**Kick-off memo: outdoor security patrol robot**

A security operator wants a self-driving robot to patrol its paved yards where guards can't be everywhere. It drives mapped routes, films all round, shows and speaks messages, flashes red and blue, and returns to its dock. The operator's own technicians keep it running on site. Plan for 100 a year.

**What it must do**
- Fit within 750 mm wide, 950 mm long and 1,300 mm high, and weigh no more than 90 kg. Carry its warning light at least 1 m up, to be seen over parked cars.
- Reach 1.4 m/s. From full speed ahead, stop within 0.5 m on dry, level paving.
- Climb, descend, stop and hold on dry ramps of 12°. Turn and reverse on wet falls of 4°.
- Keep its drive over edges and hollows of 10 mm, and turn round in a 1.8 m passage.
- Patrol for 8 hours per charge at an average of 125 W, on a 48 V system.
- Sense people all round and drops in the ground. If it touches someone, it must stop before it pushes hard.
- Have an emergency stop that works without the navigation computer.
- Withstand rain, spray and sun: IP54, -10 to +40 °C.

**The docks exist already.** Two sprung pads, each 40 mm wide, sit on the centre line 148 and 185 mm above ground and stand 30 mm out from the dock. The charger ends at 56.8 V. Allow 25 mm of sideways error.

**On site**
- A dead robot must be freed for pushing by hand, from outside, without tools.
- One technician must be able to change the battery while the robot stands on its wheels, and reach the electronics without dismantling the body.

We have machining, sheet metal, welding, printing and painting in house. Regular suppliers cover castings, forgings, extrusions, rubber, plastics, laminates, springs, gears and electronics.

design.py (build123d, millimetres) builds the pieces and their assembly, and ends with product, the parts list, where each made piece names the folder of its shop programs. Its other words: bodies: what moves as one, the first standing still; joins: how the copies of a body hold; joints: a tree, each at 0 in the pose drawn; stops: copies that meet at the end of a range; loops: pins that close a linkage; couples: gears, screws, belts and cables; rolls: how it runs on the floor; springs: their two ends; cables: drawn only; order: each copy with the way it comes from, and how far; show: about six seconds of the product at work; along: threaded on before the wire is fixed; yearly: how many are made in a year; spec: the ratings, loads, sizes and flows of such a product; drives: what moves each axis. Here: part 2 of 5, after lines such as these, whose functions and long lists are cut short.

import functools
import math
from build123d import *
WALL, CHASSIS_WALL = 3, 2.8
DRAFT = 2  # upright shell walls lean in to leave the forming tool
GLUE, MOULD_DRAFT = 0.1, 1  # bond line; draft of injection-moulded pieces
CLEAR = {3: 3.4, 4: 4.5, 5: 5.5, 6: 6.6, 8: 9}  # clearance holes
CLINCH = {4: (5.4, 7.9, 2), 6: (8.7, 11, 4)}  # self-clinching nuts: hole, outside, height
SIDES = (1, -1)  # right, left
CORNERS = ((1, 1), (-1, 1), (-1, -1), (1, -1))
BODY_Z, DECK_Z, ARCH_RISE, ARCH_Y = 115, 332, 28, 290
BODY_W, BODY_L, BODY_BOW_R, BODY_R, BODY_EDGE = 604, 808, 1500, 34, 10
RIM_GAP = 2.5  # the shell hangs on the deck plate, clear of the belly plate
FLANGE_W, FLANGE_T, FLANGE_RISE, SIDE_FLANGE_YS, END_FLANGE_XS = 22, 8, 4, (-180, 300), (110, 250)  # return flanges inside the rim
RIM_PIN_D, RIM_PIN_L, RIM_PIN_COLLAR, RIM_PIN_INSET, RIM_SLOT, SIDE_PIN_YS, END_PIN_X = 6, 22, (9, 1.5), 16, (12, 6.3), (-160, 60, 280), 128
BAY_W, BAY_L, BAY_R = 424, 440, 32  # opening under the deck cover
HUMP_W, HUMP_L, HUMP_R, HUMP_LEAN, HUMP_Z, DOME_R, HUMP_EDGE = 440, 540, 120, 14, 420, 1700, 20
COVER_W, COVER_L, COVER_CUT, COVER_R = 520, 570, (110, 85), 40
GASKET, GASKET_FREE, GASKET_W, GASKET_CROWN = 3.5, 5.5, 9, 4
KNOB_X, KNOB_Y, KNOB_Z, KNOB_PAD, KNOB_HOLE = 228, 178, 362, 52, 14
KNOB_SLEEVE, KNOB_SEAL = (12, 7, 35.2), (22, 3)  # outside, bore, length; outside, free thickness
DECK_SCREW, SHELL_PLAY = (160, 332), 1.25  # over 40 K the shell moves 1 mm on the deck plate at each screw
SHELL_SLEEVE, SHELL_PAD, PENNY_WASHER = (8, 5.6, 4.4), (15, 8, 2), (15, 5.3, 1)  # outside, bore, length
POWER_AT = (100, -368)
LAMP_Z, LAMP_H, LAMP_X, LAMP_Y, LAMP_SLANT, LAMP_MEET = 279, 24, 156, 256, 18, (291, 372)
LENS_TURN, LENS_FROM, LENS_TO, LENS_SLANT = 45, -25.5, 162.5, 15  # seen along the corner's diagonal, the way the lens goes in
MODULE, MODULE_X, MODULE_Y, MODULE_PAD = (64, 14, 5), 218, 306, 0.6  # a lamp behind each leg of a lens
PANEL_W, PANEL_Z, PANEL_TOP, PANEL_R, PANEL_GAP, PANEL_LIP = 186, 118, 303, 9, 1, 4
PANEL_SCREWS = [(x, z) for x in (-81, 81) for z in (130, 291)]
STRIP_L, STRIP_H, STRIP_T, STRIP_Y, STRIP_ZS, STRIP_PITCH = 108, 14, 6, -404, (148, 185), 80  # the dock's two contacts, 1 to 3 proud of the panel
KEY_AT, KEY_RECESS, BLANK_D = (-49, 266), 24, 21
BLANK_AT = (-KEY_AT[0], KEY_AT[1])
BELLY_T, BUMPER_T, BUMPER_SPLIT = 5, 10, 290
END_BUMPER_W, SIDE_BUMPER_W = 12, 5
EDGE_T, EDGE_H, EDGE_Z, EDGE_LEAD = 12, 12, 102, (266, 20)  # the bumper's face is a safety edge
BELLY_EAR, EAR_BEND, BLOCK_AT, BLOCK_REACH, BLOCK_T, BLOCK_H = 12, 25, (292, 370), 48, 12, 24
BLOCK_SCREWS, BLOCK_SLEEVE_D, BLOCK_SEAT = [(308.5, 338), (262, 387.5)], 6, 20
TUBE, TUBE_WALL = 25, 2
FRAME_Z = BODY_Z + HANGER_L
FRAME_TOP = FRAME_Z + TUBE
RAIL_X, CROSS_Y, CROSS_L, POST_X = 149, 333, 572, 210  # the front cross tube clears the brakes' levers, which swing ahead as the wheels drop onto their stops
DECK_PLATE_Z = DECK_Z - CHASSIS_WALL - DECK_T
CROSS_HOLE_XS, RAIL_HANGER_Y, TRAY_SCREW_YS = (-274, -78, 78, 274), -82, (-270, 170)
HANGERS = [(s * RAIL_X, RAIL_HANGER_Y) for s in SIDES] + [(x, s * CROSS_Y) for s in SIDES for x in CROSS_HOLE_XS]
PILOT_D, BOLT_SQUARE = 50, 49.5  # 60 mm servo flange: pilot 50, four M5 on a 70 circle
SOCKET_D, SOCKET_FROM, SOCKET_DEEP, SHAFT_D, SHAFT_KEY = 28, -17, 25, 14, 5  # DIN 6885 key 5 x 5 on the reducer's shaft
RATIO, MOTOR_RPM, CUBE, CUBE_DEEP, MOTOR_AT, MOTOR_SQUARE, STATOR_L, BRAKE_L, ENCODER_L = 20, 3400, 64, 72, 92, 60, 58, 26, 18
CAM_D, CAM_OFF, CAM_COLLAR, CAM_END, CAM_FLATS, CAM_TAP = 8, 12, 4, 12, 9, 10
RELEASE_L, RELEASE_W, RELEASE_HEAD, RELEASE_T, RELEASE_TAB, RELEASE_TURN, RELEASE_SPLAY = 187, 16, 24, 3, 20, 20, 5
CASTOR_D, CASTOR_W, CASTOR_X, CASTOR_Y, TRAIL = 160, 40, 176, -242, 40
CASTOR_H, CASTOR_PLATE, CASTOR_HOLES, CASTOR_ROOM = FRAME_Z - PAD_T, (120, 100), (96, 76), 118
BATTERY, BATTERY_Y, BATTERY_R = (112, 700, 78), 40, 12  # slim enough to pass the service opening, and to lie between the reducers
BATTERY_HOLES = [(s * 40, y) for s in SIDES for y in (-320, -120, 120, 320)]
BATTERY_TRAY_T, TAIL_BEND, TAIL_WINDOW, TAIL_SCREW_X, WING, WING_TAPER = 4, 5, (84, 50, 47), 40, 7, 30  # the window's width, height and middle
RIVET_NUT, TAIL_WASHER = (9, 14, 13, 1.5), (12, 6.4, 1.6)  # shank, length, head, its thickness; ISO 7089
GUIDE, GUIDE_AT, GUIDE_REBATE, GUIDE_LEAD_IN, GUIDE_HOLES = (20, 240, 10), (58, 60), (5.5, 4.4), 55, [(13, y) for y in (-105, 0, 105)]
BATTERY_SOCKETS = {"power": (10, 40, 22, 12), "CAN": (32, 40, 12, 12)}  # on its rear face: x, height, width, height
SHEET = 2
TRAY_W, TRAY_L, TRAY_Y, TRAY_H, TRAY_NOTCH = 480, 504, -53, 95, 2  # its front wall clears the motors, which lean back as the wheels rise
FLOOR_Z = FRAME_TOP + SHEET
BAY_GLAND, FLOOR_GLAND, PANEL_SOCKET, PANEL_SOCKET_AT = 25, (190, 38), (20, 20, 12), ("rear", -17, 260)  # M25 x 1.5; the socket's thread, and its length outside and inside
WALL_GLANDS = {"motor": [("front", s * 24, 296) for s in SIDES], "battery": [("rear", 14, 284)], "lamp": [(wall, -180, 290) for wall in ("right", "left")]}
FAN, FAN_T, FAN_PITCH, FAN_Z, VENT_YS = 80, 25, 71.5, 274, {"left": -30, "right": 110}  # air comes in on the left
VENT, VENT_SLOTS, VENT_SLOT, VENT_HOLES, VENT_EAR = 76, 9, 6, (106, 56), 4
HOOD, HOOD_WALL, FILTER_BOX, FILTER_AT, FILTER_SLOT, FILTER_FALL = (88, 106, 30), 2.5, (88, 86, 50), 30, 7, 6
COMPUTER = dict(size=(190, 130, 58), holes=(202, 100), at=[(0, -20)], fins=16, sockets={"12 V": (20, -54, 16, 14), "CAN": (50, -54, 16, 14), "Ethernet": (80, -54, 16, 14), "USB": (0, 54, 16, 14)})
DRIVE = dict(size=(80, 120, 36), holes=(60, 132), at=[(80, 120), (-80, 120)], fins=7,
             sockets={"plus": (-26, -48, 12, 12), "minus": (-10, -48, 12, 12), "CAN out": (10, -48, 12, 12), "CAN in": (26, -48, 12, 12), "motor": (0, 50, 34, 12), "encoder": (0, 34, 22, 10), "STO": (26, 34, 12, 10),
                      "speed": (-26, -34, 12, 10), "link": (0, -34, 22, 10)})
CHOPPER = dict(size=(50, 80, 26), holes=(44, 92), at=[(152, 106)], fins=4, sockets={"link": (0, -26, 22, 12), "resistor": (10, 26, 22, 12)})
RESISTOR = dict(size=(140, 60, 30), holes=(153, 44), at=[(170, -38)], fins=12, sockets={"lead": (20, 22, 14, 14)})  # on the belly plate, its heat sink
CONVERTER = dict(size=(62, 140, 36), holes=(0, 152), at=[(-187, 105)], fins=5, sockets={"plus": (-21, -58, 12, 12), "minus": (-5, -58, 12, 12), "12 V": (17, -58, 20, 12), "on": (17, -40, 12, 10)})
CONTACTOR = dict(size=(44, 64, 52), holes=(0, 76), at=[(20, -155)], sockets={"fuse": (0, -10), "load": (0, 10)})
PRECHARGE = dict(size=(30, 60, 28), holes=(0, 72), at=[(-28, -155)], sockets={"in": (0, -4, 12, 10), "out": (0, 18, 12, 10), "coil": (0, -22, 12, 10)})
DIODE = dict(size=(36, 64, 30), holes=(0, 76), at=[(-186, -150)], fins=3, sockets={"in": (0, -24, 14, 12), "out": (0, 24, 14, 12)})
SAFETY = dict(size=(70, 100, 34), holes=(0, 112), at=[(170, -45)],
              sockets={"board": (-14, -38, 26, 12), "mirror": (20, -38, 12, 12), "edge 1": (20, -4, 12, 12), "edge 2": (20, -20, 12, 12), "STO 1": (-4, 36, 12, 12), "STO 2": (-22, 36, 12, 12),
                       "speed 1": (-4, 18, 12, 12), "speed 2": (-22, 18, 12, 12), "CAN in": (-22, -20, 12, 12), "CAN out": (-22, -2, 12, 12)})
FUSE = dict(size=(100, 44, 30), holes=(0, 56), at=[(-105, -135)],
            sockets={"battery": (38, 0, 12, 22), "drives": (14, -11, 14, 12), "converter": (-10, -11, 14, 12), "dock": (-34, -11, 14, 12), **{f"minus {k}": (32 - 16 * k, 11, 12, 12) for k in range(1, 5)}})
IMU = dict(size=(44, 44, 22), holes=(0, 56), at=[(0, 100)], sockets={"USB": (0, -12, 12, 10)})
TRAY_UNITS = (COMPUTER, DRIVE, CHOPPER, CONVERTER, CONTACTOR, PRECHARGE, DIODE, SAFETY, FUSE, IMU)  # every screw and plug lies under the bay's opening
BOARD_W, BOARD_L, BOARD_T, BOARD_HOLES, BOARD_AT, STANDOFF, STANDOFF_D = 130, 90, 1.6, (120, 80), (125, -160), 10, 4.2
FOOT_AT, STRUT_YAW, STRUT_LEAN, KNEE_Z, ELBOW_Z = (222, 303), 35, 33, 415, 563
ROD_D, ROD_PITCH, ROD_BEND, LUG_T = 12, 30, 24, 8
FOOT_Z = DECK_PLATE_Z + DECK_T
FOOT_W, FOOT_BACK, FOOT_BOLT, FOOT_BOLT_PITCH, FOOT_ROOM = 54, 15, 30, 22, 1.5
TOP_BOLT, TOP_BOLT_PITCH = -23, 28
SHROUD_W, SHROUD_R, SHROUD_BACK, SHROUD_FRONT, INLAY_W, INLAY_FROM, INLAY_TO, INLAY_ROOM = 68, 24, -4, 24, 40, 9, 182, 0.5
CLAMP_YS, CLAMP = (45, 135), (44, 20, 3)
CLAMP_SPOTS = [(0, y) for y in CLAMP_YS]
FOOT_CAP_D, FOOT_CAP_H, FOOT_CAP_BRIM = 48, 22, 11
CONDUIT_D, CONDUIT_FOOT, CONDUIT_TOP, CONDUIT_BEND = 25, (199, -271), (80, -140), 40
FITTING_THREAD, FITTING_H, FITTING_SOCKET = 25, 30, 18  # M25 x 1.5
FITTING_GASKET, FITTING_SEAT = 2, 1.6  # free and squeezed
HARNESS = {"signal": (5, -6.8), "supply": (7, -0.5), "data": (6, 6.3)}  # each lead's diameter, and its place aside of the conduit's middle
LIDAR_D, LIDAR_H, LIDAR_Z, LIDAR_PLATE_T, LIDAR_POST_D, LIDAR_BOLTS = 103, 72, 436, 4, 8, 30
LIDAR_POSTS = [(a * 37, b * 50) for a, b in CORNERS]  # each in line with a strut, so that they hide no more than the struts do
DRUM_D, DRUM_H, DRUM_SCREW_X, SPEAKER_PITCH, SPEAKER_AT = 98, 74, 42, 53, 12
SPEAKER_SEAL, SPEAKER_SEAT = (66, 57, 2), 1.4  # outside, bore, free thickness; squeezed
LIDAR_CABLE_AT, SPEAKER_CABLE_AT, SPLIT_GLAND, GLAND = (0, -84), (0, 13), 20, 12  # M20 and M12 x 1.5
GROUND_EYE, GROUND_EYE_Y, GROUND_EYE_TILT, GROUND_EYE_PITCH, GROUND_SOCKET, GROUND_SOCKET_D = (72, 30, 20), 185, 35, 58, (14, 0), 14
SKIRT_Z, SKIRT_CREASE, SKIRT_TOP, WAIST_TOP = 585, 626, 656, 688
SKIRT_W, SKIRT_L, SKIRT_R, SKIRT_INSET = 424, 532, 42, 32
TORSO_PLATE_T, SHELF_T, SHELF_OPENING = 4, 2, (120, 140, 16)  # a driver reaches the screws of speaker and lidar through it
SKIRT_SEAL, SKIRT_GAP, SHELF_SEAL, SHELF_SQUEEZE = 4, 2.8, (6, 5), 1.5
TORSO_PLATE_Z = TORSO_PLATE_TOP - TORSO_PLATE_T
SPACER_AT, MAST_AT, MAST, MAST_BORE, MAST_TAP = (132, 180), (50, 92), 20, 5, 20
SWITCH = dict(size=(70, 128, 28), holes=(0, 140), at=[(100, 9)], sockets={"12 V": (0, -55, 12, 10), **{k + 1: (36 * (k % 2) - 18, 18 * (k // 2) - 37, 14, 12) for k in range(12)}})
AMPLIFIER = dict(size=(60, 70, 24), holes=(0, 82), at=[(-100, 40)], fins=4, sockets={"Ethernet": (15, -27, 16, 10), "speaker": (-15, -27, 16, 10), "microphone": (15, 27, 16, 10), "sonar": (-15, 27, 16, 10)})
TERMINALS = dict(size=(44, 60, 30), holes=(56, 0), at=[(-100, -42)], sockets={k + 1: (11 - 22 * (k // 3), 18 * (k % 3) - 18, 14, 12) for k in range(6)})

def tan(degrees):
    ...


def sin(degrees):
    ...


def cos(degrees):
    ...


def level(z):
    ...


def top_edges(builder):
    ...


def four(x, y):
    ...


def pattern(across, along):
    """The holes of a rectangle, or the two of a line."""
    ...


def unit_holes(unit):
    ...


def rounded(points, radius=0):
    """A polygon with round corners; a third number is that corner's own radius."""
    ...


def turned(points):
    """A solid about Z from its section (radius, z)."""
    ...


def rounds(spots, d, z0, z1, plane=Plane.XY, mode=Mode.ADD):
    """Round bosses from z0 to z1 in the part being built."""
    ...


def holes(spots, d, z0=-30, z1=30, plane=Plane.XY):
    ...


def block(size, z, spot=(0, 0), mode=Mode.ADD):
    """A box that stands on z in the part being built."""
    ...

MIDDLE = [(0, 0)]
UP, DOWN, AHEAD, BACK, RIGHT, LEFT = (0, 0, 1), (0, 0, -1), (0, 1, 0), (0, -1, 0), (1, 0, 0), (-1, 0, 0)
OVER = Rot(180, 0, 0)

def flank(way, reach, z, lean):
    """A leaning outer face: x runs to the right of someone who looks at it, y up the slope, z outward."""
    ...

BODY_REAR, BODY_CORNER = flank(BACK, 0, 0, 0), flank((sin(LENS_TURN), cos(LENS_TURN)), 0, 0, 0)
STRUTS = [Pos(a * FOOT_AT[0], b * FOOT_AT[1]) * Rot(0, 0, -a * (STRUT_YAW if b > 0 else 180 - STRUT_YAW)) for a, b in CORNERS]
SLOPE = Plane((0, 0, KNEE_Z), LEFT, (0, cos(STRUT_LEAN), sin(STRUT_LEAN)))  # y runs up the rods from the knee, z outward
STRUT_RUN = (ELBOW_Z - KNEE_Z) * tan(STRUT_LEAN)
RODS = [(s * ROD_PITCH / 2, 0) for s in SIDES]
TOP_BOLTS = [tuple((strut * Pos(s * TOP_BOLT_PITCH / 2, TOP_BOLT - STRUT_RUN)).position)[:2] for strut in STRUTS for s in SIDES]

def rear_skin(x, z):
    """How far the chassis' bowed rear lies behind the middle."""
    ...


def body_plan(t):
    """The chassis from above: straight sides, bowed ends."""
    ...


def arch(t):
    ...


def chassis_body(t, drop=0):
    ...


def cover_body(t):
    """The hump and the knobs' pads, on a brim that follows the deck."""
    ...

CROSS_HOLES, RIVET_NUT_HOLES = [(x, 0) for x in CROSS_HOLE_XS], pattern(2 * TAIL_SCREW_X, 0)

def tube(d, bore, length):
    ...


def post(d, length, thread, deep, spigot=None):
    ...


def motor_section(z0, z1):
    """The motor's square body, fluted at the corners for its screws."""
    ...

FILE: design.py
def make_motor_stator():
    with BuildPart() as motor:
        with BuildSketch():
            RectangleRounded(MOTOR_SQUARE, MOTOR_SQUARE, 5)
        extrude(amount=7)
        add(motor_section(7, STATOR_L))
        rounds(MIDDLE, PILOT_D - 0.04, -3, 0)
        holes(MIDDLE, 29, 9.9, 50.1)
        holes(MIDDLE, SHAFT_D + 0.1, -3, STATOR_L)
        holes(pattern(BOLT_SQUARE, BOLT_SQUARE), CLEAR[5])
    return motor.part


def make_motor_rotor():
    r, tail = SHAFT_D / 2, STATOR_L + BRAKE_L
    return turned([(0, -30), (r, -30), (r, 10), (14, 10), (14, 50), (r, 50), (r, tail - 1), (3, tail - 1), (3, tail + 10), (0, tail + 10)])


def make_motor_brake():
    with BuildPart() as brake:
        add(motor_section(STATOR_L, STATOR_L + BRAKE_L))
        block((18, 14, 16), STATOR_L + 8, (0, -MOTOR_SQUARE / 2 - 7))  # socket for the phases and the brake
        holes(MIDDLE, SHAFT_D + 0.1, STATOR_L, STATOR_L + BRAKE_L)
        holes(MIDDLE, CAM_D + 0.1, -MOTOR_SQUARE, MOTOR_SQUARE, CAM_AXIS)
    return brake.part


CAM_AXIS, CAM_SHOULDER = Plane((0, CAM_OFF, STATOR_L + BRAKE_L / 2), AHEAD, RIGHT), MOTOR_SQUARE / 2 + CAM_COLLAR
CAM_TIP = CAM_SHOULDER + RELEASE_T - 0.2


def release_seat(play=0):
    with BuildSketch() as seat:
        Circle((CAM_END + play) / 2)
        Rectangle(CAM_FLATS + play, 2 * CAM_END, mode=Mode.INTERSECT)
    return seat.sketch


def make_brake_cam():
    """Lifts the brake's armature, and latches at both ends of its turn. It takes a lever at either end."""
    with BuildPart() as cam:
        rounds(MIDDLE, CAM_D, -CAM_SHOULDER, CAM_SHOULDER)
        for s in SIDES:
            rounds(MIDDLE, CAM_END + 3, s * (MOTOR_SQUARE / 2 + 0.1), s * CAM_SHOULDER)
            extrude(level(s * CAM_SHOULDER) * release_seat(), amount=CAM_TIP - CAM_SHOULDER, dir=(0, 0, s))
            holes(MIDDLE, 5, s * CAM_TIP, s * (CAM_TIP - CAM_TAP))
    return cam.part


def release_outline(length):
    """The lever from the front, down to a length below its cam."""
    with BuildSketch() as outline:
        Circle(RELEASE_HEAD / 2)
        Rectangle(RELEASE_W, length, align=(Align.CENTER, Align.MAX))
        add(release_seat(0.2), mode=Mode.SUBTRACT)
    return outline.sketch


def make_release_lever():
    """Swung inward by its tab, it frees the wheel, and the robot can be pushed."""
    t, low = RELEASE_T, -RELEASE_L
    with BuildPart() as lever:
        extrude(release_outline(RELEASE_L - 3 * t), amount=t)
        with BuildSketch(Plane.YZ):
            add(rounded([(low + 3 * t, 0), (low + 3 * t, t), (low + t, t, t), (low + t, RELEASE_TAB), (low, RELEASE_TAB), (low, 0, 2 * t)]))
        extrude(amount=RELEASE_W / 2, both=True)
    return lever.part


def make_motor_encoder():
    foot = STATOR_L + BRAKE_L
    with BuildPart() as encoder:
        add(motor_section(foot, foot + ENCODER_L))
        block((14, 12, 12), foot + 5, (0, -MOTOR_SQUARE / 2 - 6))  # signal socket
        holes(MIDDLE, 6.1, foot, foot + 11)
    return encoder.part


# ================================================================ castor: the swivel is the z axis, the wheel trails at -y

CASTOR_AXLE = Plane((0, -TRAIL, CASTOR_D / 2 - CASTOR_H), AHEAD, RIGHT)
CASTOR_HUB, CASTOR_CROWN = 50, -18


def make_castor_plate():
    with BuildPart() as plate:
        with BuildSketch():
            RectangleRounded(*CASTOR_PLATE, 10)
        extrude(amount=-4)
        holes(pattern(*CASTOR_HOLES), CLEAR[8])
        add(turned([(0, -4), (28, -4), (36, -10.8), (7, -10.8), (7, CASTOR_CROWN - 4.2), (11, CASTOR_CROWN - 4.2), (8, CASTOR_CROWN - 8), (0, CASTOR_CROWN - 8)]))  # upper race and king pin
    return plate.part


def make_castor_fork():
    axle = CASTOR_AXLE.origin.Z
    with BuildPart() as fork:
        with BuildSketch(Plane.XZ):
            with Locations((0, CASTOR_CROWN - CASTOR_H)):
                RectangleRounded(CASTOR_HUB + 8, 2 * CASTOR_H, 10)
                RectangleRounded(CASTOR_HUB, 2 * CASTOR_H - 8, 6, mode=Mode.SUBTRACT)
        extrude(amount=CASTOR_D, both=True)
        with BuildSketch(Plane.YZ):
            add(rounded([(38, CASTOR_CROWN), (-44, CASTOR_CROWN), (-TRAIL - 18, axle - 16, 13), (-TRAIL + 10, axle - 16, 13), (38, CASTOR_CROWN - 14)]))
        extrude(amount=CASTOR_D, both=True, mode=Mode.INTERSECT)
        add(turned([(0, CASTOR_CROWN), (38, CASTOR_CROWN), (36, -11), (0, -11)]))  # lower race
        holes(MIDDLE, 14.2, -30, 0)
        rounds(MIDDLE, 12, -CASTOR_HUB / 2 - 4, CASTOR_HUB / 2 + 4, CASTOR_AXLE)
        for s in SIDES:  # bolt head and nut
            with BuildSketch(CASTOR_AXLE.offset(s * (CASTOR_HUB / 2 + 4))):
                RegularPolygon(9.5, 6, major_radius=False)
            extrude(amount=s * 8)
    return fork.part


def make_castor_wheel():
    hub, rim, half = CASTOR_HUB / 2 - 0.2, CASTOR_D / 2 - 20, CASTOR_W / 2 - 2
    return turned([(6.1, -hub), (14, -hub), (16, -6), (rim - 8, -6), (rim - 5, -half), (rim, -half), (rim, half), (rim - 5, half), (rim - 8, 6), (16, 6), (14, hub), (6.1, hub)])


def make_castor_tread():
    with BuildPart() as tread:
        with BuildSketch(Plane.XZ):
            add(rounded([(CASTOR_D / 2 - 20, -CASTOR_W / 2, 0), (CASTOR_D / 2, -CASTOR_W / 2), (CASTOR_D / 2, CASTOR_W / 2), (CASTOR_D / 2 - 20, CASTOR_W / 2, 0)], 12))
        revolve(axis=Axis.Z)
    return tread.part


# ================================================================ belly plate, bumper, battery

BLOCK_TAPS = [spot for screw in BLOCK_SCREWS for spot in four(*screw)]
BATTERY_REAR, BATTERY_FRONT = (BATTERY_Y + s * BATTERY[1] / 2 for s in (-1, 1))
BATTERY_CLEAR, BATTERY_SUNK = 4.8, 0.4  # ISO 273 coarse; a head that seats off centre still lies within the sliding face
BATTERY_SCREWS, BATTERY_SINK = [(x, BATTERY_Y + y) for x, y in BATTERY_HOLES], 9 + 2 * BATTERY_SUNK
GUIDE_SCREWS = [(s * (GUIDE_AT[0] + x), GUIDE_AT[1] + y) for s in SIDES for x, y in GUIDE_HOLES]
BELLY_TAPS = BLOCK_TAPS + GUIDE_SCREWS + unit_holes(RESISTOR)
SIDE_PINS = [(BODY_W / 2 - RIM_PIN_INSET, y) for y in SIDE_PIN_YS]
END_PIN_TURN = math.degrees(math.asin(END_PIN_X / (BODY_BOW_R - RIM_PIN_INSET)))
END_PIN = (END_PIN_X, BODY_L / 2 - BODY_BOW_R + END_PIN_X / tan(END_PIN_TURN))
RIM_PINS, RIM_PIN_HOLE = [(s * x, y) for s in SIDES for x, y in SIDE_PINS] + four(*END_PIN), RIM_PIN_D - 0.02


def both_sides(half):
    return half + [(-p[0], *p[1:]) for p in reversed(half)]


@functools.cache
def belly_outline():
    """The chassis' outline, with an ear under each corner block; ramps lead the safety edge onto the ears."""
    ear = [(282, 263), (340, 363), (340, 440), (327, 440), (178, 378)]
    with BuildSketch() as outline:
        for a, b in CORNERS:
            add(rounded([(a * x, b * y) for x, y in ear]))
        add(body_plan(-BELLY_EAR), mode=Mode.INTERSECT)
        add(body_plan(0))
        fillet([v for v in outline.vertices() if math.dist((abs(v.X), abs(v.Y)), BLOCK_AT) > BLOCK_REACH], EAR_BEND)
    return outline.sketch


def make_belly_plate():
    well = [(122, 26), (216, 26), (216, 164), (258, 164), (258, 362), (150, 362), (150, 320), (100, 320), (86, 306), (58, 306), (58, 214), (122, 214)]  # for arm, wheel, reducer and lever, with room to draw wheel and pins out
    with BuildPart() as plate:
        with BuildSketch():
            add(belly_outline())
            for s in SIDES:
                add(rounded([(s * x, y) for x, y in well], 12), mode=Mode.SUBTRACT)
            with Locations(*[(BODY_W / 2, s * EDGE_LEAD[1]) for s in SIDES]):  # for the safety edges' leads
                SlotCenterToCenter(BODY_W - 2 * EDGE_LEAD[0], 6, mode=Mode.SUBTRACT)
        extrude(amount=BELLY_T)
        holes([(s * CASTOR_X, CASTOR_Y) for s in SIDES], 2 * CASTOR_ROOM)
        holes(HANGERS, CLEAR[6])
        holes(RIM_PINS, RIM_PIN_HOLE)
        holes(BELLY_TAPS, 4)
    return plate.part


def ahead_of(y):
    with Locations((0, y + BODY_L / 2)):
        Rectangle(2 * BODY_W, BODY_L, mode=Mode.INTERSECT)


def make_end_bumper():
    """Welded under the belly plate's edge and flush with it, the bumpers carry the safety edges over their whole height."""
    with BuildPart() as bumper:
        with BuildSketch():
            add(belly_outline())
            add(body_plan(END_BUMPER_W), mode=Mode.SUBTRACT)
            ahead_of(BUMPER_SPLIT)
        extrude(amount=BUMPER_T)
        holes(both_sides(BLOCK_SCREWS), CLEAR[4])
    return bumper.part


def make_side_bumper():
    with BuildPart() as bumper:
        block((SIDE_BUMPER_W, 2 * BUMPER_SPLIT - 1, BUMPER_T), -BUMPER_T / 2)
    return bumper.part


def make_safety_edge():  # its hollow chamber is drawn solid
    """Runs round half the robot. It switches after 2 mm and gives 6 more; a stop takes 4 mm from the creep of 0.1 m/s ahead, and at most 3.3 from 0.05 m/s astern."""
    with BuildPart() as edge:
        with BuildSketch():
            offset(belly_outline(), EDGE_T)
            add(belly_outline(), mode=Mode.SUBTRACT)
            ahead_of(0.5)
        extrude(amount=EDGE_H)
    return edge.part


def make_corner_block():
    """Guards a corner of the shell; turned over, it fits the other hand."""
    with BuildPart() as guard:
        with BuildSketch() as plan:
            add(body_plan(-BLOCK_T - 0.5))
            add(body_plan(-0.5), mode=Mode.SUBTRACT)
            with Locations(BLOCK_AT):
                Circle(BLOCK_REACH, mode=Mode.INTERSECT)
            fillet([v for v in plan.vertices() if abs(math.dist((v.X, v.Y), BLOCK_AT) - BLOCK_REACH) < 0.01], 3)
        extrude(amount=BLOCK_H / 2, both=True)
        holes(BLOCK_SCREWS, BLOCK_SLEEVE_D)
        for s in SIDES:
            holes(BLOCK_SCREWS, 8.5, s * (BLOCK_SEAT - BLOCK_H / 2), s * BLOCK_H)
    return guard.part


def make_block_sleeve():
    """Takes the screw's pull, so that it can be tightened in the rubber."""
    return tube(BLOCK_SLEEVE_D, CLEAR[4], BLOCK_SEAT)


TAIL_Y, TAIL_H = -CROSS_Y - TUBE / 2 - RIVET_NUT[3], FRAME_TOP - BODY_Z
TAIL_SCREWS = [(x, FRAME_Z + TUBE / 2) for x, _ in RIVET_NUT_HOLES]


def drawer_floor():
    """As wide as the battery, with a tapered wing under each guide."""
    x, (rear, front) = BATTERY[0] / 2, (GUIDE_AT[1] + s * (GUIDE[1] / 2 + 10) for s in (-1, 1))
    half = [(x, TAIL_Y + TAIL_BEND, 0), (x, rear - WING_TAPER), (x + WING, rear), (x + WING, front), (x, front + WING_TAPER), (x, BATTERY_FRONT)]
    return rounded(both_sides(half), BATTERY_R)


def drawer_tail():
    """From behind: the battery's plugs pass its window, whose upper bar is the handle."""
    x, foot = BATTERY[0] / 2, BATTERY_TRAY_T + TAIL_BEND
    with BuildSketch() as tail:
        add(rounded(both_sides([(x, foot, 0), (x, TAIL_H)]), 8))
        with Locations((0, TAIL_WINDOW[2])):
            RectangleRounded(*TAIL_WINDOW[:2], 8, mode=Mode.SUBTRACT)
        with Locations(*[(u, z - BODY_Z) for u, z in TAIL_SCREWS]):
            SlotOverall(CLEAR[6] + 3, CLEAR[6] + 1, rotation=90, mode=Mode.SUBTRACT)
    return tail.sketch


def make_battery_tray():
    """A drawer on the belly plate: with two screws out of its tail, it slides out through the service opening."""
    t, r = BATTERY_TRAY_T, TAIL_BEND
    with BuildPart() as tray:
        extrude(drawer_floor(), amount=t)
        with BuildSketch(Plane.YZ):
            with Locations((TAIL_Y + r, t + r)):
                Circle(r + t)
                Circle(r, mode=Mode.SUBTRACT)
                Rectangle(r + t, r + t, align=Align.MAX, mode=Mode.INTERSECT)
        extrude(amount=BATTERY[0] / 2, both=True)
        extrude(BODY_REAR.offset(-TAIL_Y) * drawer_tail(), amount=t)
        with Locations(*[Pos(*spot) * OVER for spot in BATTERY_SCREWS]):
            CounterSinkHole(BATTERY_CLEAR / 2, BATTERY_SINK / 2, counter_sink_angle=90)
    return tray.part


def guide_section():
    (w, _, h), (lip, gap) = GUIDE, GUIDE_REBATE
    return [(lip, 0), (w, 0), (w, h), (0, h), (0, gap), (lip, gap)]


def make_battery_guide():
    """Its lip holds a wing of the drawer down; its slanted ends lead the battery in."""
    w, l, h = GUIDE
    tip = l / 2 + w * tan(GUIDE_LEAD_IN)
    with BuildPart() as guide:
        extrude(Plane.XZ * rounded(guide_section()), amount=tip, both=True)
        extrude(rounded([(0, -l / 2), (w, -tip), (w, tip), (0, l / 2)]), amount=h, mode=Mode.INTERSECT)
        holes(GUIDE_HOLES, CLEAR[4])
    return guide.part


def make_battery():
    """Its power plug, in sight just inside the service opening, parts it from the robot."""
    with BuildPart() as pack:
        block(BATTERY, 0)
        fillet(pack.edges().filter_by(Axis.Z), BATTERY_R)
        for x, z, across, high in BATTERY_SOCKETS.values():
            block((across, SOCKET_H, high), z - high / 2, (x, -(BATTERY[1] + SOCKET_H) / 2))
        holes(BATTERY_HOLES, 4, 0, UNIT_TAP)
    return pack.part


# ================================================================ electronics bay
# The room under the shell is open to the wheels, and drains. Tray, deck plate and deck cover, with their seals, are the dry box within it.

TRAY_FLAT = (TRAY_W - 4 * SHEET, TRAY_L - 4 * SHEET)
TRAY_WALLS = {  # seen from outside, from the middle of the tray's underside: the face, and its width
    "front": (flank(AHEAD, TRAY_L / 2, 0, 0), TRAY_FLAT[0] - 2 * TRAY_NOTCH),
    "rear": (flank(BACK, TRAY_L / 2, 0, 0), TRAY_FLAT[0] - 2 * TRAY_NOTCH),
    "right": (flank(RIGHT, TRAY_W / 2, 0, 0), TRAY_FLAT[1] - 2 * TRAY_NOTCH),
    "left": (flank(LEFT, TRAY_W / 2, 0, 0), TRAY_FLAT[1] - 2 * TRAY_NOTCH),
}
TRAY_SCREWS = [(s * RAIL_X, y) for s in SIDES for y in TRAY_SCREW_YS]
UNIT_SCREWS = [spot for unit in TRAY_UNITS for spot in unit_holes(unit)]
BOARD_SCREWS = [(BOARD_AT[0] + x, BOARD_AT[1] + y) for x, y in pattern(*BOARD_HOLES)]
CLINCH_HOLES = {CLINCH[4][0]: UNIT_SCREWS, STANDOFF_D: BOARD_SCREWS}


def on_wall(wall, along, z):
    """A place on a wall of the tray, from its x or y and its height in the robot."""
    return (along if wall in ("front", "rear") else along - TRAY_Y) * sum(TRAY_WALLS[wall][0].x_dir), z - FRAME_TOP


VENTS = {wall: on_wall(wall, y, FAN_Z) for wall, y in VENT_YS.items()}
VENT_SCREWS = pattern(*VENT_HOLES)
WALL_HOLES = [(spot, BAY_GLAND + 0.5) for spots in WALL_GLANDS.values() for spot in spots] + [(PANEL_SOCKET_AT, PANEL_SOCKET[0] + 0.5)]


@functools.cache
def wall_openings(wall):
    with BuildSketch() as cuts:
        for spot, d in WALL_HOLES:
            if spot[0] == wall:
                with Locations(on_wall(*spot)):
                    Circle(d / 2)
        if wall in VENTS:
            with Locations(VENTS[wall]):
                with Locations(*VENT_SCREWS):
                    Circle(CLEAR[4] / 2)
                with GridLocations(0, (VENT - VENT_SLOT) / (VENT_SLOTS - 1), 1, VENT_SLOTS):
                    SlotOverall(VENT, VENT_SLOT)
    return cuts.sketch


@functools.cache
def tray_floor():
    with BuildSketch() as floor:
        Rectangle(*TRAY_FLAT)
        for d, spots in (*CLINCH_HOLES.items(), (CLEAR[5], TRAY_SCREWS), (BAY_GLAND + 0.5, [FLOOR_GLAND])):
            with Locations(*[(x, y - TRAY_Y) for x, y in spots]):
                Circle(d / 2, mode=Mode.SUBTRACT)
    return floor.sketch


def make_electronics_tray():
    t = SHEET
    with BuildPart() as tray:
        extrude(tray_floor(), amount=t)
        for wall, (face, width) in TRAY_WALLS.items():
            with BuildSketch(Plane(face.origin, face.z_dir, -face.x_dir)):
                with BuildLine():
                    CenterArc((-2 * t, 2 * t), 2 * t, -90, 90)
                    Polyline((0, 2 * t), (0, TRAY_H), (-t, TRAY_H), (-t, 2 * t))
                    CenterArc((-2 * t, 2 * t), t, -90, 90)
                    Line((-2 * t, t), (-2 * t, 0))
                make_face()
            extrude(amount=width / 2, both=True)
            extrude(face * wall_openings(wall), amount=-t, mode=Mode.SUBTRACT)
    return tray.part


TRAY_SEAL, CORNER_SEAL, FILTER_T, GUARD_T = (6, 6), 12, 8, 2


def make_tray_seal():
    with BuildPart() as seal:
        with BuildSketch():
            Rectangle(TRAY_W + 1, TRAY_L + 1)
            Rectangle(TRAY_W + 1 - 2 * TRAY_SEAL[0], TRAY_L + 1 - 2 * TRAY_SEAL[0], mode=Mode.SUBTRACT)
        extrude(amount=-TRAY_SEAL[1])
    return seal.part


def make_corner_seal():
    """Stuck over the slit between two walls; it follows their bends."""
    with BuildPart() as seal:
        block((CORNER_SEAL, CORNER_SEAL, DECK_PLATE_Z - TRAY_SEAL[1] - FLOOR_Z), 0)
        fillet(seal.faces().sort_by(Axis.Z)[0].edges(), SHEET)
    return seal.part


def make_vent_hood():
    """Outside a wall's slots, and open only below."""
    (w, h, deep), t = HOOD, HOOD_WALL
    middle = (FILTER_BOX[1] - h) / 2
    with BuildPart() as hood:
        block(HOOD, 0, (0, middle))
        with BuildSketch():
            with Locations(*pattern(0, VENT_HOLES[1])):
                SlotCenterToCenter(VENT_HOLES[0], 10)
        extrude(amount=12)
        block((w - 2 * t, h, deep - 2 * t), t, (0, middle - t), Mode.SUBTRACT)
        block((VENT + 3, VENT + 3, t), 0, mode=Mode.SUBTRACT)
        holes(VENT_SCREWS, 3.4)
    return hood.part


FILTER_FOOT = FILTER_FALL - VENT / 2


def make_filter_box():
    """Inside a wall's slots. What the mat stops runs down the floor ahead of it, and out through the lowest slot."""
    h, deep, back = *FILTER_BOX[1:], FILTER_AT + FILTER_SLOT
    with BuildPart() as box:
        block(FILTER_BOX, 0)
        with BuildSketch():
            RectangleRounded(VENT_HOLES[0] + 12, VENT_HOLES[1] + 12, 6)
        extrude(amount=VENT_EAR)
        with BuildSketch(Plane.YZ):
            add(rounded([(-VENT / 2, 0), (VENT / 2, 0), (VENT / 2, FILTER_AT), (FILTER_FOOT, FILTER_AT)]))
        extrude(amount=VENT / 2, both=True, mode=Mode.SUBTRACT)
        holes(MIDDLE, VENT, back, deep)
        block((VENT, FILTER_FALL + 4, 3), back, (0, (FILTER_FALL + 4 - VENT) / 2))  # sill
        block((2, h, back + 3), 0)  # a fin backs the mat on both sides
        block((FAN, h, FILTER_SLOT), FILTER_AT, (0, FILTER_FOOT + h / 2), Mode.SUBTRACT)
        holes(pattern(FAN_PITCH, FAN_PITCH), 3.4, back + 1, deep)
        holes(VENT_SCREWS, CLEAR[4])
    return box.part


def make_air_filter():
    """Wedged in its box; with the deck cover off it is drawn out by its upper edge."""
    with BuildPart() as mat:
        block((FAN, FAN, FILTER_T), -FILTER_T / 2)
    return mat.part


def make_control_board():
    with BuildPart() as board:
        block((BOARD_W, BOARD_L, BOARD_T), 0)
        holes(pattern(*BOARD_HOLES), 3.2)
    return board.part


UNIT_TAP, UNIT_FLANGE, SOCKET_H, COIL_SOCKETS = 8, 3, 8, {"coil": (0, -26, 20), "mirror": (0, 26, 20)}


def base_flange(unit):
    block((*[max(size, pitch + 12) for size, pitch in zip(unit["size"], unit["holes"])], UNIT_FLANGE), 0)
    holes(pattern(*unit["holes"]), CLEAR[4])


def cased(unit):
    """A bought box on a base flange, with cooling fins and sockets on top."""
    (w, l, h), fins = unit["size"], unit.get("fins", 0)
    with BuildPart() as case:
        block((w, l, h), 0)
        fillet(case.edges().filter_by(Axis.Z), 3)
        for k in range(fins):
            block((4, 0.45 * l, 8), h - 8, ((k - (fins - 1) / 2) * (w - 16) / fins, 0), Mode.SUBTRACT)
        for x, y, across, along in unit["sockets"].values():
            block((across, along, SOCKET_H), h, (x, y))
        base_flange(unit)
    return case.part


def make_computer():
    return cased(COMPUTER)


def make_servo_drive():
    return cased(DRIVE)


def make_brake_chopper():
    return cased(CHOPPER)


def make_brake_resistor():
    return cased(RESISTOR)


def make_converter():
    return cased(CONVERTER)


def make_contactor():
    w, l, h = CONTACTOR["size"]
    with BuildPart() as contactor:
        block((w, l, 10), 0)
        rounds(MIDDLE, w - 4, 10, h)
        rounds(CONTACTOR["sockets"].values(), 9, h, h + SOCKET_H)  # main studs
        for x, y, high in COIL_SOCKETS.values():
            block((8, 12, high), 0, (x, y))
        base_flange(CONTACTOR)
    return contactor.part


def make_precharge_unit():
    return cased(PRECHARGE)


def make_charging_diode():
    return cased(DIODE)


def make_safety_relay():
    return cased(SAFETY)


def make_fuse_holder():
    return cased(FUSE)


def make_inertial_unit():
    return cased(IMU)


def make_network_switch():
    return cased(SWITCH)


def make_amplifier():
    return cased(AMPLIFIER)


def make_terminal_block():
    return cased(TERMINALS)


def make_fan_frame():
    with BuildPart() as frame:
        with BuildSketch(Plane.XY, level(FAN_T - 4)):
            RectangleRounded(FAN, FAN, 3.5)
        extrude(amount=4)
        rounds(MIDDLE, FAN - 0.4, 0, FAN_T)
        holes(MIDDLE, 76.4)
        rounds(MIDDLE, 35, 22, FAN_T)
        block((FAN - 2, 4, 3), 22)
        block((4, FAN - 2, 3), 22)
        rounds(MIDDLE, 3, 8, 22)
        holes(pattern(FAN_PITCH, FAN_PITCH), 4.3)
    return frame.part


def make_fan_rotor():
    with BuildPart() as rotor:
        rounds(MIDDLE, 35, 1, 21.8)
        for k in range(7):
            with Locations(Rot(0, 0, 360 / 7 * k) * Pos(26, 0, 11.5) * Rot(40, 0, 0)):
                Box(21, 22, 1.2)
        holes(MIDDLE, 3.1, 7.9, 22)
    return rotor.part


def make_fan_guard():
    with BuildPart() as guard:
        with BuildSketch():
            RectangleRounded(FAN, FAN, 3.5)
            for r in range(38, 10, -7):
                Circle(r, mode=Mode.SUBTRACT)
                Circle(r - 5.5)
            Rectangle(FAN, 2)
            Rectangle(2, FAN)
        extrude(amount=GUARD_T)
        holes(pattern(FAN_PITCH, FAN_PITCH), CLEAR[4])
    return guard.part


# ================================================================ chassis skin


def foot_outline(more=0):
    return rounded([(-FOOT_W / 2 - more, -FOOT_BACK - more), (FOOT_W / 2 + more, -FOOT_BACK - more), (FOOT_W / 2 + more, FOOT_BOLT + 23 + more, 22 + more), (-FOOT_W / 2 - more, FOOT_BOLT + 23 + more, 22 + more)], 8 + more)


def lamp_slot(start, end):
    """One leg of a corner lamp's slot, with its slanted tip."""
    low, high = LAMP_Z - LAMP_H / 2, LAMP_Z + LAMP_H / 2
    return rounded([(start, low), (end, low), (end, high), (start + LAMP_SLANT, high)], 4.5)


@functools.cache
def lens_room(more):
    """The front right lens' outline, carried along the diagonal."""
    low, high, start, end = LAMP_Z - LAMP_H / 2 - more, LAMP_Z + LAMP_H / 2 + more, LENS_FROM - 1.5 * more, LENS_TO + 1.5 * more
    with BuildPart() as room:
        extrude(BODY_CORNER * rounded([(start, low), (end, low), (end - LENS_SLANT, high), (start + LENS_SLANT, high)], 4.5 + more), amount=BODY_W)
    return room.part

def panel_outline(more=0, foot=PANEL_Z):
    half = PANEL_W / 2 + more
    return rounded([(-half, foot), (half, foot), (half, PANEL_TOP + more), (-half, PANEL_TOP + more)], PANEL_R + more)


DECK_HOLES = {KNOB_HOLE + 2: four(KNOB_X, KNOB_Y), SHELL_SLEEVE[0] + 2 * SHELL_PLAY: four(*DECK_SCREW), 19.2: [POWER_AT]}
CONDUIT_ROOM = 38
LAMP_CUTS = [(flank(way, reach, 0, 0), lamp_slot(start, end), deep) for ways, reach, start, end, deep in (((AHEAD, BACK), BODY_L / 2, LAMP_X, LAMP_MEET[0], 51), ((RIGHT, LEFT), BODY_W / 2, LAMP_Y, LAMP_MEET[1], 29)) for way in ways]


def make_chassis_shell():
    with BuildPart() as shell:
        add(chassis_body(0))
        add(chassis_body(CHASSIS_WALL), mode=Mode.SUBTRACT)
        split(bisect_by=level(BODY_Z + RIM_GAP))
        with BuildSketch(level(DECK_Z - 10)):
            RectangleRounded(BAY_W, BAY_L, BAY_R)
            for strut in STRUTS:
                add(strut * foot_outline(FOOT_ROOM))
        extrude(amount=50, mode=Mode.SUBTRACT)
        for d, spots in {**DECK_HOLES, CONDUIT_ROOM: [CONDUIT_FOOT]}.items():
            holes(spots, d, DECK_Z - 10, DECK_Z + 30)
        extrude(BODY_REAR.offset(BODY_L / 2 - 30) * panel_outline(PANEL_GAP, BODY_Z - 12), amount=40, mode=Mode.SUBTRACT)
        for face, slot, deep in LAMP_CUTS:
            for leg in (slot, slot.mirror(Plane.YZ)):
                extrude(face * leg, amount=deep, dir=-face.z_dir, mode=Mode.SUBTRACT)
    return shell.part


def rim_flange(corners, slots):
    """Bonded inside the shell's rim. Pins in the belly plate hold it across the wall, and leave the shell free to grow and to lift off."""
    inset = CHASSIS_WALL + (FLANGE_RISE + FLANGE_T) * tan(DRAFT)
    with BuildPart() as flange:
        with BuildSketch():
            add(body_plan(inset))
            add(body_plan(inset + FLANGE_W), mode=Mode.SUBTRACT)
            add(rounded(corners), mode=Mode.INTERSECT)
            for spot, turn in slots:
                with Locations(spot):
                    SlotOverall(*RIM_SLOT, rotation=turn, mode=Mode.SUBTRACT)
        extrude(amount=FLANGE_T / 2, both=True)
    return flange.part


def make_side_flange():
    rear, front = SIDE_FLANGE_YS
    return rim_flange([(0, rear), (BODY_W, rear), (BODY_W, front), (0, front)], [(spot, 90) for spot in SIDE_PINS])


def make_end_flange():
    inner, outer = END_FLANGE_XS
    return rim_flange([(inner, 0), (outer, 0), (outer, BODY_L), (inner, BODY_L)], [(END_PIN, -END_PIN_TURN)])


def make_shell_sleeve():
    """Takes the screw's pull, so that the shell can move under its rubber pad."""
    return tube(*SHELL_SLEEVE)


def cover_outline(less=0):
    x, y = COVER_W / 2 - less, COVER_L / 2 - less
    half = [(x - COVER_CUT[0] + less / 2, -y), (x, -y + COVER_CUT[1] - less / 2), (x, y - COVER_CUT[1] + less / 2), (x - COVER_CUT[0] + less / 2, y)]
    return rounded(half + [(-u, -v) for u, v in half], COVER_R - less)


def make_deck_cover():
    with BuildPart() as cover:
        extrude(level(DECK_Z) * cover_outline(), amount=HUMP_Z)
        add(cover_body(0), mode=Mode.INTERSECT)
        add(cover_body(WALL), mode=Mode.SUBTRACT)
        holes(four(KNOB_X, KNOB_Y), KNOB_HOLE, DECK_Z, KNOB_Z + 1)
    return cover.part


def make_cover_gasket():
    # a hollow D profile, soft enough not to lift the cover between its knobs; drawn solid
    with BuildPart() as gasket:
        extrude(level(DECK_Z - 1) * cover_outline(1), amount=2 * ARCH_RISE)
        extrude(level(DECK_Z - 1) * cover_outline(1 + GASKET_W), amount=2 * ARCH_RISE, mode=Mode.SUBTRACT)
        add(arch(-GASKET_FREE), mode=Mode.INTERSECT)
        top = [f for f in gasket.faces() if f.normal_at().Z > 0.9]
        fillet([e for f in top for e in f.edges() if sum(e in g.edges() for g in top) == 1], GASKET_CROWN)
        add(arch(0), mode=Mode.SUBTRACT)
    return gasket.part


KNOB_STUD, KNOB_SEAT = 45, FOOT_Z + KNOB_SLEEVE[2]


def make_cover_knob():
    with BuildPart() as knob:
        rounds(MIDDLE, 34, 1.5, 10)
        fillet(top_edges(knob), 3)
        rounds(MIDDLE, 24, 0, 1.5)
        holes([(19.5 * cos(a), 19.5 * sin(a)) for a in range(0, 360, 45)], 8)
        rounds(MIDDLE, 6, -KNOB_STUD, 0)
    return knob.part


def make_knob_sleeve():
    """The knob tightens on it, and so squeezes its washer by 20% and the cover's gasket by 36%."""
    return tube(*KNOB_SLEEVE)


def end_lamp_seat(a, b):
    """A flat behind the bowed leg of a lens."""
    turn = math.degrees(math.asin(MODULE_X / BODY_BOW_R))
    skin = Pos(0, b * (BODY_L / 2 - BODY_BOW_R)) * flank((a * sin(turn), b * cos(turn)), BODY_BOW_R, BODY_Z, DRAFT).location
    return Plane(skin * Pos(0, LAMP_Z - BODY_Z, -2 * WALL - MODULE_PAD))


@functools.cache
def make_right_lamp_lens():
    """Clear ABS, which bears its lamps' heat, lacquered against the sun. It lies flush in its slot; its flange is bonded behind the wall."""
    with BuildPart() as flange:
        add(lens_room(5))
        add(chassis_body(CHASSIS_WALL + GLUE), mode=Mode.INTERSECT)
    with BuildPart() as lens:
        add(lens_room(-0.4))
        add(chassis_body(0), mode=Mode.INTERSECT)
        add(flange.part)
        add(chassis_body(2 * WALL), mode=Mode.SUBTRACT)
        with BuildSketch(end_lamp_seat(1, 1)):
            Rectangle(MODULE[0] + 2, MODULE[1] + 2)
        extrude(amount=2 * MODULE_PAD)
    with BuildPart() as squared:  # its own y runs along the corner's diagonal
        add(lens.part, rotation=(0, 0, LENS_TURN))
    return squared.part


def make_left_lamp_lens():
    with BuildPart() as lens:
        add(make_right_lamp_lens().mirror(Plane.YZ))
    return lens.part


def make_lamp_module():
    with BuildPart() as lamp:
        block(MODULE, 0)
        block((10, 8, 5), MODULE[2])  # socket
    return lamp.part


PANEL_SEATS = [(x, z, round(rear_skin(x, z) - 1, 1)) for x, z in PANEL_SCREWS]
KEY_SEAT = round(rear_skin(*KEY_AT) - 1.5)
STRIP_SCREWS = [(x, z) for z in STRIP_ZS for x in (-STRIP_PITCH / 2, STRIP_PITCH / 2)]
STRIP_FLOOR, STRIP_BED, STRIP_SLEEVE_D, WASHER_T, KEY_FLATS = -STRIP_Y - STRIP_T, 4, 7.5, 0.8, 17


def make_service_panel():
    """Its nylon also insulates the two charging strips. A lip along its top makes the rain drip clear."""
    with BuildPart() as lip:
        with BuildSketch(BODY_REAR.offset(BODY_L / 2 - 30)):
            with Locations((0, PANEL_TOP - PANEL_LIP / 2 - 0.5)):
                SlotOverall(PANEL_W - 2 * PANEL_R, PANEL_LIP)
        extrude(amount=40)
        add(chassis_body(-PANEL_LIP), mode=Mode.INTERSECT)
        add(chassis_body(CHASSIS_WALL), mode=Mode.SUBTRACT)
    with BuildPart() as panel:
        extrude(BODY_REAR.offset(BODY_L / 2 - 30) * panel_outline(), amount=40)
        add(chassis_body(CHASSIS_WALL), mode=Mode.SUBTRACT)
        with BuildSketch(BODY_REAR.offset(STRIP_FLOOR - STRIP_BED)):
            with Locations(*[(0, z) for z in STRIP_ZS]):
                RectangleRounded(STRIP_L + 14, STRIP_H + 14, 9)
        extrude(amount=20)
        rounds([KEY_AT, BLANK_AT], KEY_RECESS + 6, KEY_SEAT - 4, KEY_SEAT + 5, BODY_REAR)
        add(chassis_body(0), mode=Mode.INTERSECT)
        add(lip.part)
        with BuildSketch(BODY_REAR.offset(STRIP_FLOOR)):
            with Locations(*[(0, z) for z in STRIP_ZS]):
                RectangleRounded(STRIP_L + 1, STRIP_H + 1, 3.5)
        extrude(amount=STRIP_T, taper=-40, mode=Mode.SUBTRACT)  # the recess' sloping flanks lead the dock's pads in
        holes(STRIP_SCREWS, STRIP_SLEEVE_D + 0.3, STRIP_FLOOR - 10, STRIP_FLOOR, BODY_REAR)
        holes([KEY_AT, BLANK_AT], KEY_RECESS, KEY_SEAT, KEY_SEAT + 10, BODY_REAR)
        rounds([BLANK_AT], BLANK_D, KEY_SEAT, KEY_SEAT + 2, BODY_REAR)  # a second seat, closed by a blank
        with BuildSketch(BODY_REAR.offset(KEY_SEAT)):  # two flats take the key's torque
            with Locations(KEY_AT):
                Circle(19.4 / 2)
                Rectangle(KEY_FLATS + 0.4, 20, mode=Mode.INTERSECT)
        extrude(amount=-10, mode=Mode.SUBTRACT)
        for x, z, seat in PANEL_SEATS:
            holes([(x, z)], 9, seat, seat + 5, BODY_REAR)
            holes([(x, z)], 4.6, seat - 10, seat, BODY_REAR)
    return panel.part


def make_panel_frame():
    """It has no sill: the battery's drawer runs out over the belly plate."""
    with BuildPart() as frame:
        extrude(BODY_REAR.offset(BODY_L / 2 - 40) * panel_outline(12, BODY_Z + RIM_GAP), amount=50)
        add(chassis_body(CHASSIS_WALL + GLUE), mode=Mode.INTERSECT)
        add(chassis_body(WALL + 12), mode=Mode.SUBTRACT)
        extrude(BODY_REAR.offset(BODY_L / 2 - 40) * rounded(both_sides([(70, 0), (70, 288)]), 8), amount=50, mode=Mode.SUBTRACT)
        holes(PANEL_SCREWS, 3.4, BODY_L / 2 - 40, BODY_L / 2, BODY_REAR)
        holes([POWER_AT], 30, DECK_Z - 80, DECK_Z)  # room for the power button's nut
    return frame.part


def make_charging_strip():
    with BuildPart() as strip:
        with BuildSketch():
            RectangleRounded(STRIP_L, STRIP_H, 3)
        extrude(amount=STRIP_T)
        holes(pattern(STRIP_PITCH, 0), 4)
    return strip.part


def make_terminal_sleeve():
    """The charging current and the screw's pull pass from metal to metal, not through the nylon."""
    return tube(STRIP_SLEEVE_D, CLEAR[4], STRIP_BED)


# ================================================================ struts

ROD_L = TORSO_PLATE_Z - FOOT_Z


def make_strut_rod():
    with BuildPart() as rod:
        with BuildLine(Plane.YZ) as path:
            FilletPolyline((0, 0), (0, KNEE_Z - FOOT_Z), (-STRUT_RUN, ELBOW_Z - FOOT_Z), (-STRUT_RUN, ROD_L), radius=ROD_BEND)
        with BuildSketch():
            Circle(ROD_D / 2)
        sweep(path=path.wire())
    return rod.part


def make_strut_foot():
    with BuildPart() as foot:
        extrude(foot_outline(), amount=LUG_T)
        holes(RODS, ROD_D + 0.3)
        holes([(s * FOOT_BOLT_PITCH / 2, FOOT_BOLT) for s in SIDES], CLEAR[8])
    return foot.part


TOP_TAPS = [(s * TOP_BOLT_PITCH / 2, TOP_BOLT) for s in SIDES]


def make_strut_head():
    with BuildPart() as head:
        extrude(rounded([(-28, TOP_BOLT - 12), (28, TOP_BOLT - 12), (28, 14), (-28, 14)], 10), amount=LUG_T)
        holes(RODS, ROD_D + 0.3)
        holes(TOP_TAPS, 8)
    return head.part


def inlay_outline(more=0, higher=0):
    half, top = INLAY_W / 2 + more, INLAY_TO + higher
    return rounded([(-half, INLAY_FROM - more, 15 + more), (half, INLAY_FROM - more, 15 + more), (half, top), (-half, top)], 3)


def shroud_body(t):
    half = SHROUD_W / 2
    with BuildPart() as body:
        extrude(level(SHROUD_BACK) * rounded([(3 - half + t, t - 2, SHROUD_R - t), (half - 3 - t, t - 2, SHROUD_R - t), (half + 1 - t, 240), (t - half - 1, 240)]), amount=SHROUD_FRONT - SHROUD_BACK - t, taper=MOULD_DRAFT)
        fillet([e for e in top_edges(body) if e.center().Y < 239], 9 - t)
    return body.part


def shroud_notch():
    """Where the rods come in."""
    with BuildPart() as notch:
        with BuildSketch(level(SHROUD_BACK)):
            with Locations((0, 5)):
                Rectangle(ROD_PITCH + ROD_D + 3.6, 30)
        extrude(amount=14, taper=MOULD_DRAFT)
    return notch.part


def make_strut_shroud():
    """The blue channel round both rods, open to the back."""
    ceiling = Plane(SLOPE.to_local_coords(Vector(0, 0, TORSO_PLATE_Z - LUG_T - 1)), RIGHT, (0, cos(STRUT_LEAN), sin(STRUT_LEAN)))
    with BuildPart() as shroud:
        add(shroud_body(0))
        add([shroud_body(WALL), shroud_notch()], mode=Mode.SUBTRACT)
        split(bisect_by=ceiling, keep=Keep.BOTTOM)
        extrude(inlay_outline(INLAY_ROOM, INLAY_ROOM), amount=2 * SHROUD_FRONT, mode=Mode.SUBTRACT)
    return shroud.part


CORE_LEDGE = SHROUD_FRONT - WALL - GLUE


def make_strut_core():
    """Sits on the rods with four saddles, carries the shroud, and shows in its window."""
    back = CORE_LEDGE - 1.5
    with BuildPart() as core:
        extrude(level(back) * inlay_outline(2.5), amount=1.5)
        extrude(level(CORE_LEDGE) * inlay_outline(), amount=WALL - 0.5)
        with BuildSketch(level(back)):
            with Locations(*[(0, y + s * (CLAMP[1] / 2 - 1.5)) for y in CLAMP_YS for s in SIDES]):
                Rectangle(CLAMP[0], 2.8)
            with Locations(*CLAMP_SPOTS):
                Circle(4.6)
        extrude(amount=-back, taper=MOULD_DRAFT)
        holes(RODS, ROD_D, -INLAY_TO, 0, Plane.XZ)
        with BuildSketch():
            with Locations(*CLAMP_SPOTS):
                Circle(3.6 / 2)
        extrude(amount=back - 1, taper=MOULD_DRAFT / 2, mode=Mode.SUBTRACT)
    return core.part


def make_rod_clamp():
    with BuildPart() as clamp:
        with BuildSketch():
            RectangleRounded(*CLAMP[:2], 4)
        extrude(amount=CLAMP[2])
        holes(MIDDLE, CLEAR[4])
    return clamp.part


def make_foot_cap():
    """Pressed onto the heads of the two foot bolts."""
    with BuildPart() as cap:
        rounds(MIDDLE, FOOT_CAP_D, FOOT_CAP_H - FOOT_CAP_BRIM, FOOT_CAP_H)
        fillet(top_edges(cap), 4)
        rounds(MIDDLE, FOOT_CAP_D - 7, 0, FOOT_CAP_H - FOOT_CAP_BRIM)
        holes(pattern(FOOT_BOLT_PITCH, 0), 12.6, 0, 10)
    return cap.part


def conduit_path():
    """Up from the deck, along the rear right strut, then through an S into the torso plate."""
    span = math.dist(CONDUIT_FOOT, CONDUIT_TOP)
    plane = Plane((*CONDUIT_FOOT, 0), (CONDUIT_TOP[0] - CONDUIT_FOOT[0], CONDUIT_TOP[1] - CONDUIT_FOOT[1], 0), (CONDUIT_TOP[1] - CONDUIT_FOOT[1], CONDUIT_FOOT[0] - CONDUIT_TOP[0], 0))
    r, dip, sunk = CONDUIT_BEND, 130, FITTING_H - FITTING_SOCKET
    run = (span - 1.5 * r * (1 - cos(STRUT_LEAN)) - r * (cos(STRUT_LEAN) - cos(dip)) - r * (1 - cos(dip))) / sin(STRUT_LEAN)
    with BuildLine() as path:
        rise = Line((0, FOOT_Z + sunk), (0, KNEE_Z - 15))
        knee = JernArc(rise @ 1, rise % 1, 1.5 * r, -STRUT_LEAN)
        slope = Line(knee @ 1, knee @ 1 + (knee % 1) * run)
        crest = JernArc(slope @ 1, slope % 1, r, STRUT_LEAN - dip)
        trough = JernArc(crest @ 1, crest % 1, r, dip)
        Line(trough @ 1, (span, TORSO_PLATE_Z - sunk))
    return plane * path.wire()


def make_conduit():  # its corrugations are left smooth
    with BuildPart() as hose:
        with BuildSketch(level(FOOT_Z + FITTING_H - FITTING_SOCKET)):
            with Locations(CONDUIT_FOOT):
                Circle(CONDUIT_D / 2)
                Circle(CONDUIT_D / 2 - 1, mode=Mode.SUBTRACT)
        sweep(path=conduit_path())
    return hose.part


def make_conduit_fitting():
    with BuildPart() as fitting:
        with BuildSketch(level(FITTING_SEAT)):
            RegularPolygon(15.5, 6, major_radius=False)
        extrude(amount=6)
        rounds(MIDDLE, 31, FITTING_SEAT, FITTING_H)
        rounds(MIDDLE, FITTING_THREAD, -13, FITTING_SEAT)
        holes(MIDDLE, CONDUIT_D, FITTING_H - FITTING_SOCKET, FITTING_H)
        holes(MIDDLE, CONDUIT_D - 5)
        rounds(MIDDLE, CONDUIT_D - 5, 0, 3)  # its sealing insert is split, and is laid round the cables once their plugs are through
        for d, aside in HARNESS.values():
            holes([(aside, 0)], d)
    return fitting.part


# ================================================================ torso

LIDAR_SCREWS = [(LIDAR_BOLTS * cos(a), LIDAR_BOLTS * sin(a)) for a in (30, 150, 270)]
LIDAR_POST_L, LIDAR_POST_TAP = TORSO_PLATE_Z - LIDAR_Z, 10
DRUM_SCREWS = pattern(2 * DRUM_SCREW_X, 0)
SPEAKER_SCREWS = pattern(SPEAKER_PITCH, SPEAKER_PITCH)


GROUND_EYES = [Rot(0, 0, turn) * Pos(0, GROUND_EYE_Y, TORSO_PLATE_Z) for turn in (0, 180)]
GROUND_SCREWS, GROUND_PORTS = ([tuple((eye * Pos(*spot)).position)[:2] for eye in GROUND_EYES for spot in spots] for spots in (pattern(GROUND_EYE_PITCH, 0), [GROUND_SOCKET]))


def torso_plate_outline(more=0):
    less = WALL + SKIRT_GAP + (TORSO_PLATE_Z + TORSO_PLATE_T / 2 - SKIRT_Z) * tan(DRAFT) - more
    return rounded(four(SKIRT_W / 2 - less, SKIRT_L / 2 - less), SKIRT_R - less)


def make_torso_plate():
    with BuildPart() as plate:
        extrude(torso_plate_outline(), amount=TORSO_PLATE_T)
        holes(TOP_BOLTS, CLEAR[8])
        holes(four(*SPACER_AT) + four(*MAST_AT), CLEAR[6])
        holes(LIDAR_POSTS + DRUM_SCREWS + GROUND_SCREWS, CLEAR[4])
        holes([CONDUIT_TOP], FITTING_THREAD + 0.5)
        holes([LIDAR_CABLE_AT], SPLIT_GLAND + 0.5)
        holes(GROUND_PORTS, GROUND_SOCKET_D + 1)
        holes([SPEAKER_CABLE_AT], GLAND)
    return plate.part


def make_skirt_seal():
    """Round the torso plate's edge; the skirt's draft wedges it."""
    with BuildPart() as seal:
        extrude(torso_plate_outline(SKIRT_SEAL), amount=TORSO_PLATE_T)
        extrude(torso_plate_outline(), amount=TORSO_PLATE_T, mode=Mode.SUBTRACT)
    return seal.part


def make_ground_camera():
    """Hangs by its flat top, which seals round its socket, and looks down past the chassis' end."""
    (w, l, h), brow = GROUND_EYE, 3
    chin = l / 2 - (h - brow) * tan(GROUND_EYE_TILT)
    face = flank(AHEAD, (l / 2 + chin) / 2, -(h + brow) / 2, -GROUND_EYE_TILT)
    with BuildPart() as camera:
        with BuildSketch(Plane.YZ):
            add(rounded([(-l / 2, 0), (l / 2, 0), (l / 2, -brow), (chin, -h), (-l / 2, -h)]))
        extrude(amount=w / 2, both=True)
        holes(pattern(24, 0), 12, -1, 1, face)  # lens and emitter
        rounds([GROUND_SOCKET], GROUND_SOCKET_D, 0, SOCKET_H)
        holes(pattern(GROUND_EYE_PITCH, 0), 4, -UNIT_TAP, 0)
    return camera.part


def make_lidar_plate():
    with BuildPart() as plate:
        with BuildSketch() as plan:
            Circle(LIDAR_D / 2)
            for x, y in LIDAR_POSTS[:2]:
                SlotCenterToCenter(2 * math.hypot(x, y), 18, rotation=math.degrees(math.atan2(y, x)))
            fillet([v for v in plan.vertices() if abs(math.hypot(v.X, v.Y) - LIDAR_D / 2) < 0.01 and abs(v.Y) > 1], 5)
        extrude(amount=LIDAR_PLATE_T)
        holes(LIDAR_POSTS + LIDAR_SCREWS, CLEAR[4])
    return plate.part


def make_lidar_post():
    return post(LIDAR_POST_D, LIDAR_POST_L, 4, LIDAR_POST_TAP)


def make_lidar_base():
    with BuildPart() as base:
        rounds(MIDDLE, LIDAR_D, 0, 16)
        block((14, 12, 12), 2, (0, -LIDAR_D / 2 - 4))  # cable socket
        holes(LIDAR_SCREWS, 4, 0, UNIT_TAP)
    return base.part


def make_lidar_window():
    return turned([(0, 16), (LIDAR_D / 2 - 0.5, 16), (LIDAR_D / 2 - 0.5, LIDAR_H - 14), (0, LIDAR_H - 14)])


def make_lidar_cap():
    return turned([(0, LIDAR_H - 14), (LIDAR_D / 2, LIDAR_H - 14), (LIDAR_D / 2, LIDAR_H - 3), (LIDAR_D / 2 - 3, LIDAR_H), (0, LIDAR_H)])


def make_speaker_drum():
    """Hangs over the lidar, whose cap spreads the sound. The speaker seals on a ring round the slots: the rest is its closed box."""
    with BuildPart() as drum:
        rounds(MIDDLE, DRUM_D, 0, DRUM_H)
        fillet(drum.faces().sort_by(Axis.Z)[0].edges(), 4)
        holes(MIDDLE, DRUM_D - 2 * WALL, WALL, DRUM_H)
        rounds(MIDDLE, SPEAKER_SEAL[0] + 2, WALL, SPEAKER_AT - SPEAKER_SEAT)
        holes(MIDDLE, SPEAKER_SEAL[1], WALL, SPEAKER_AT)
        holes([(0, -DRUM_SCREW_X)], 1.5, 0, WALL)  # lets the box breathe and drain
        rounds(SPEAKER_SCREWS, 8, WALL, SPEAKER_AT)
        rounds(DRUM_SCREWS, 10, WALL, DRUM_H)
        holes(SPEAKER_SCREWS, 2.8, WALL, SPEAKER_AT)
        holes(DRUM_SCREWS, 3.4, DRUM_H - 14, DRUM_H)
        with BuildSketch():
            for row in range(-3, 4):
                with Locations((0, 8 * row)):
                    SlotOverall(2 * math.sqrt(27**2 - (8 * row) ** 2), 4.5)
        extrude(amount=WALL, mode=Mode.SUBTRACT)
    return drum.part
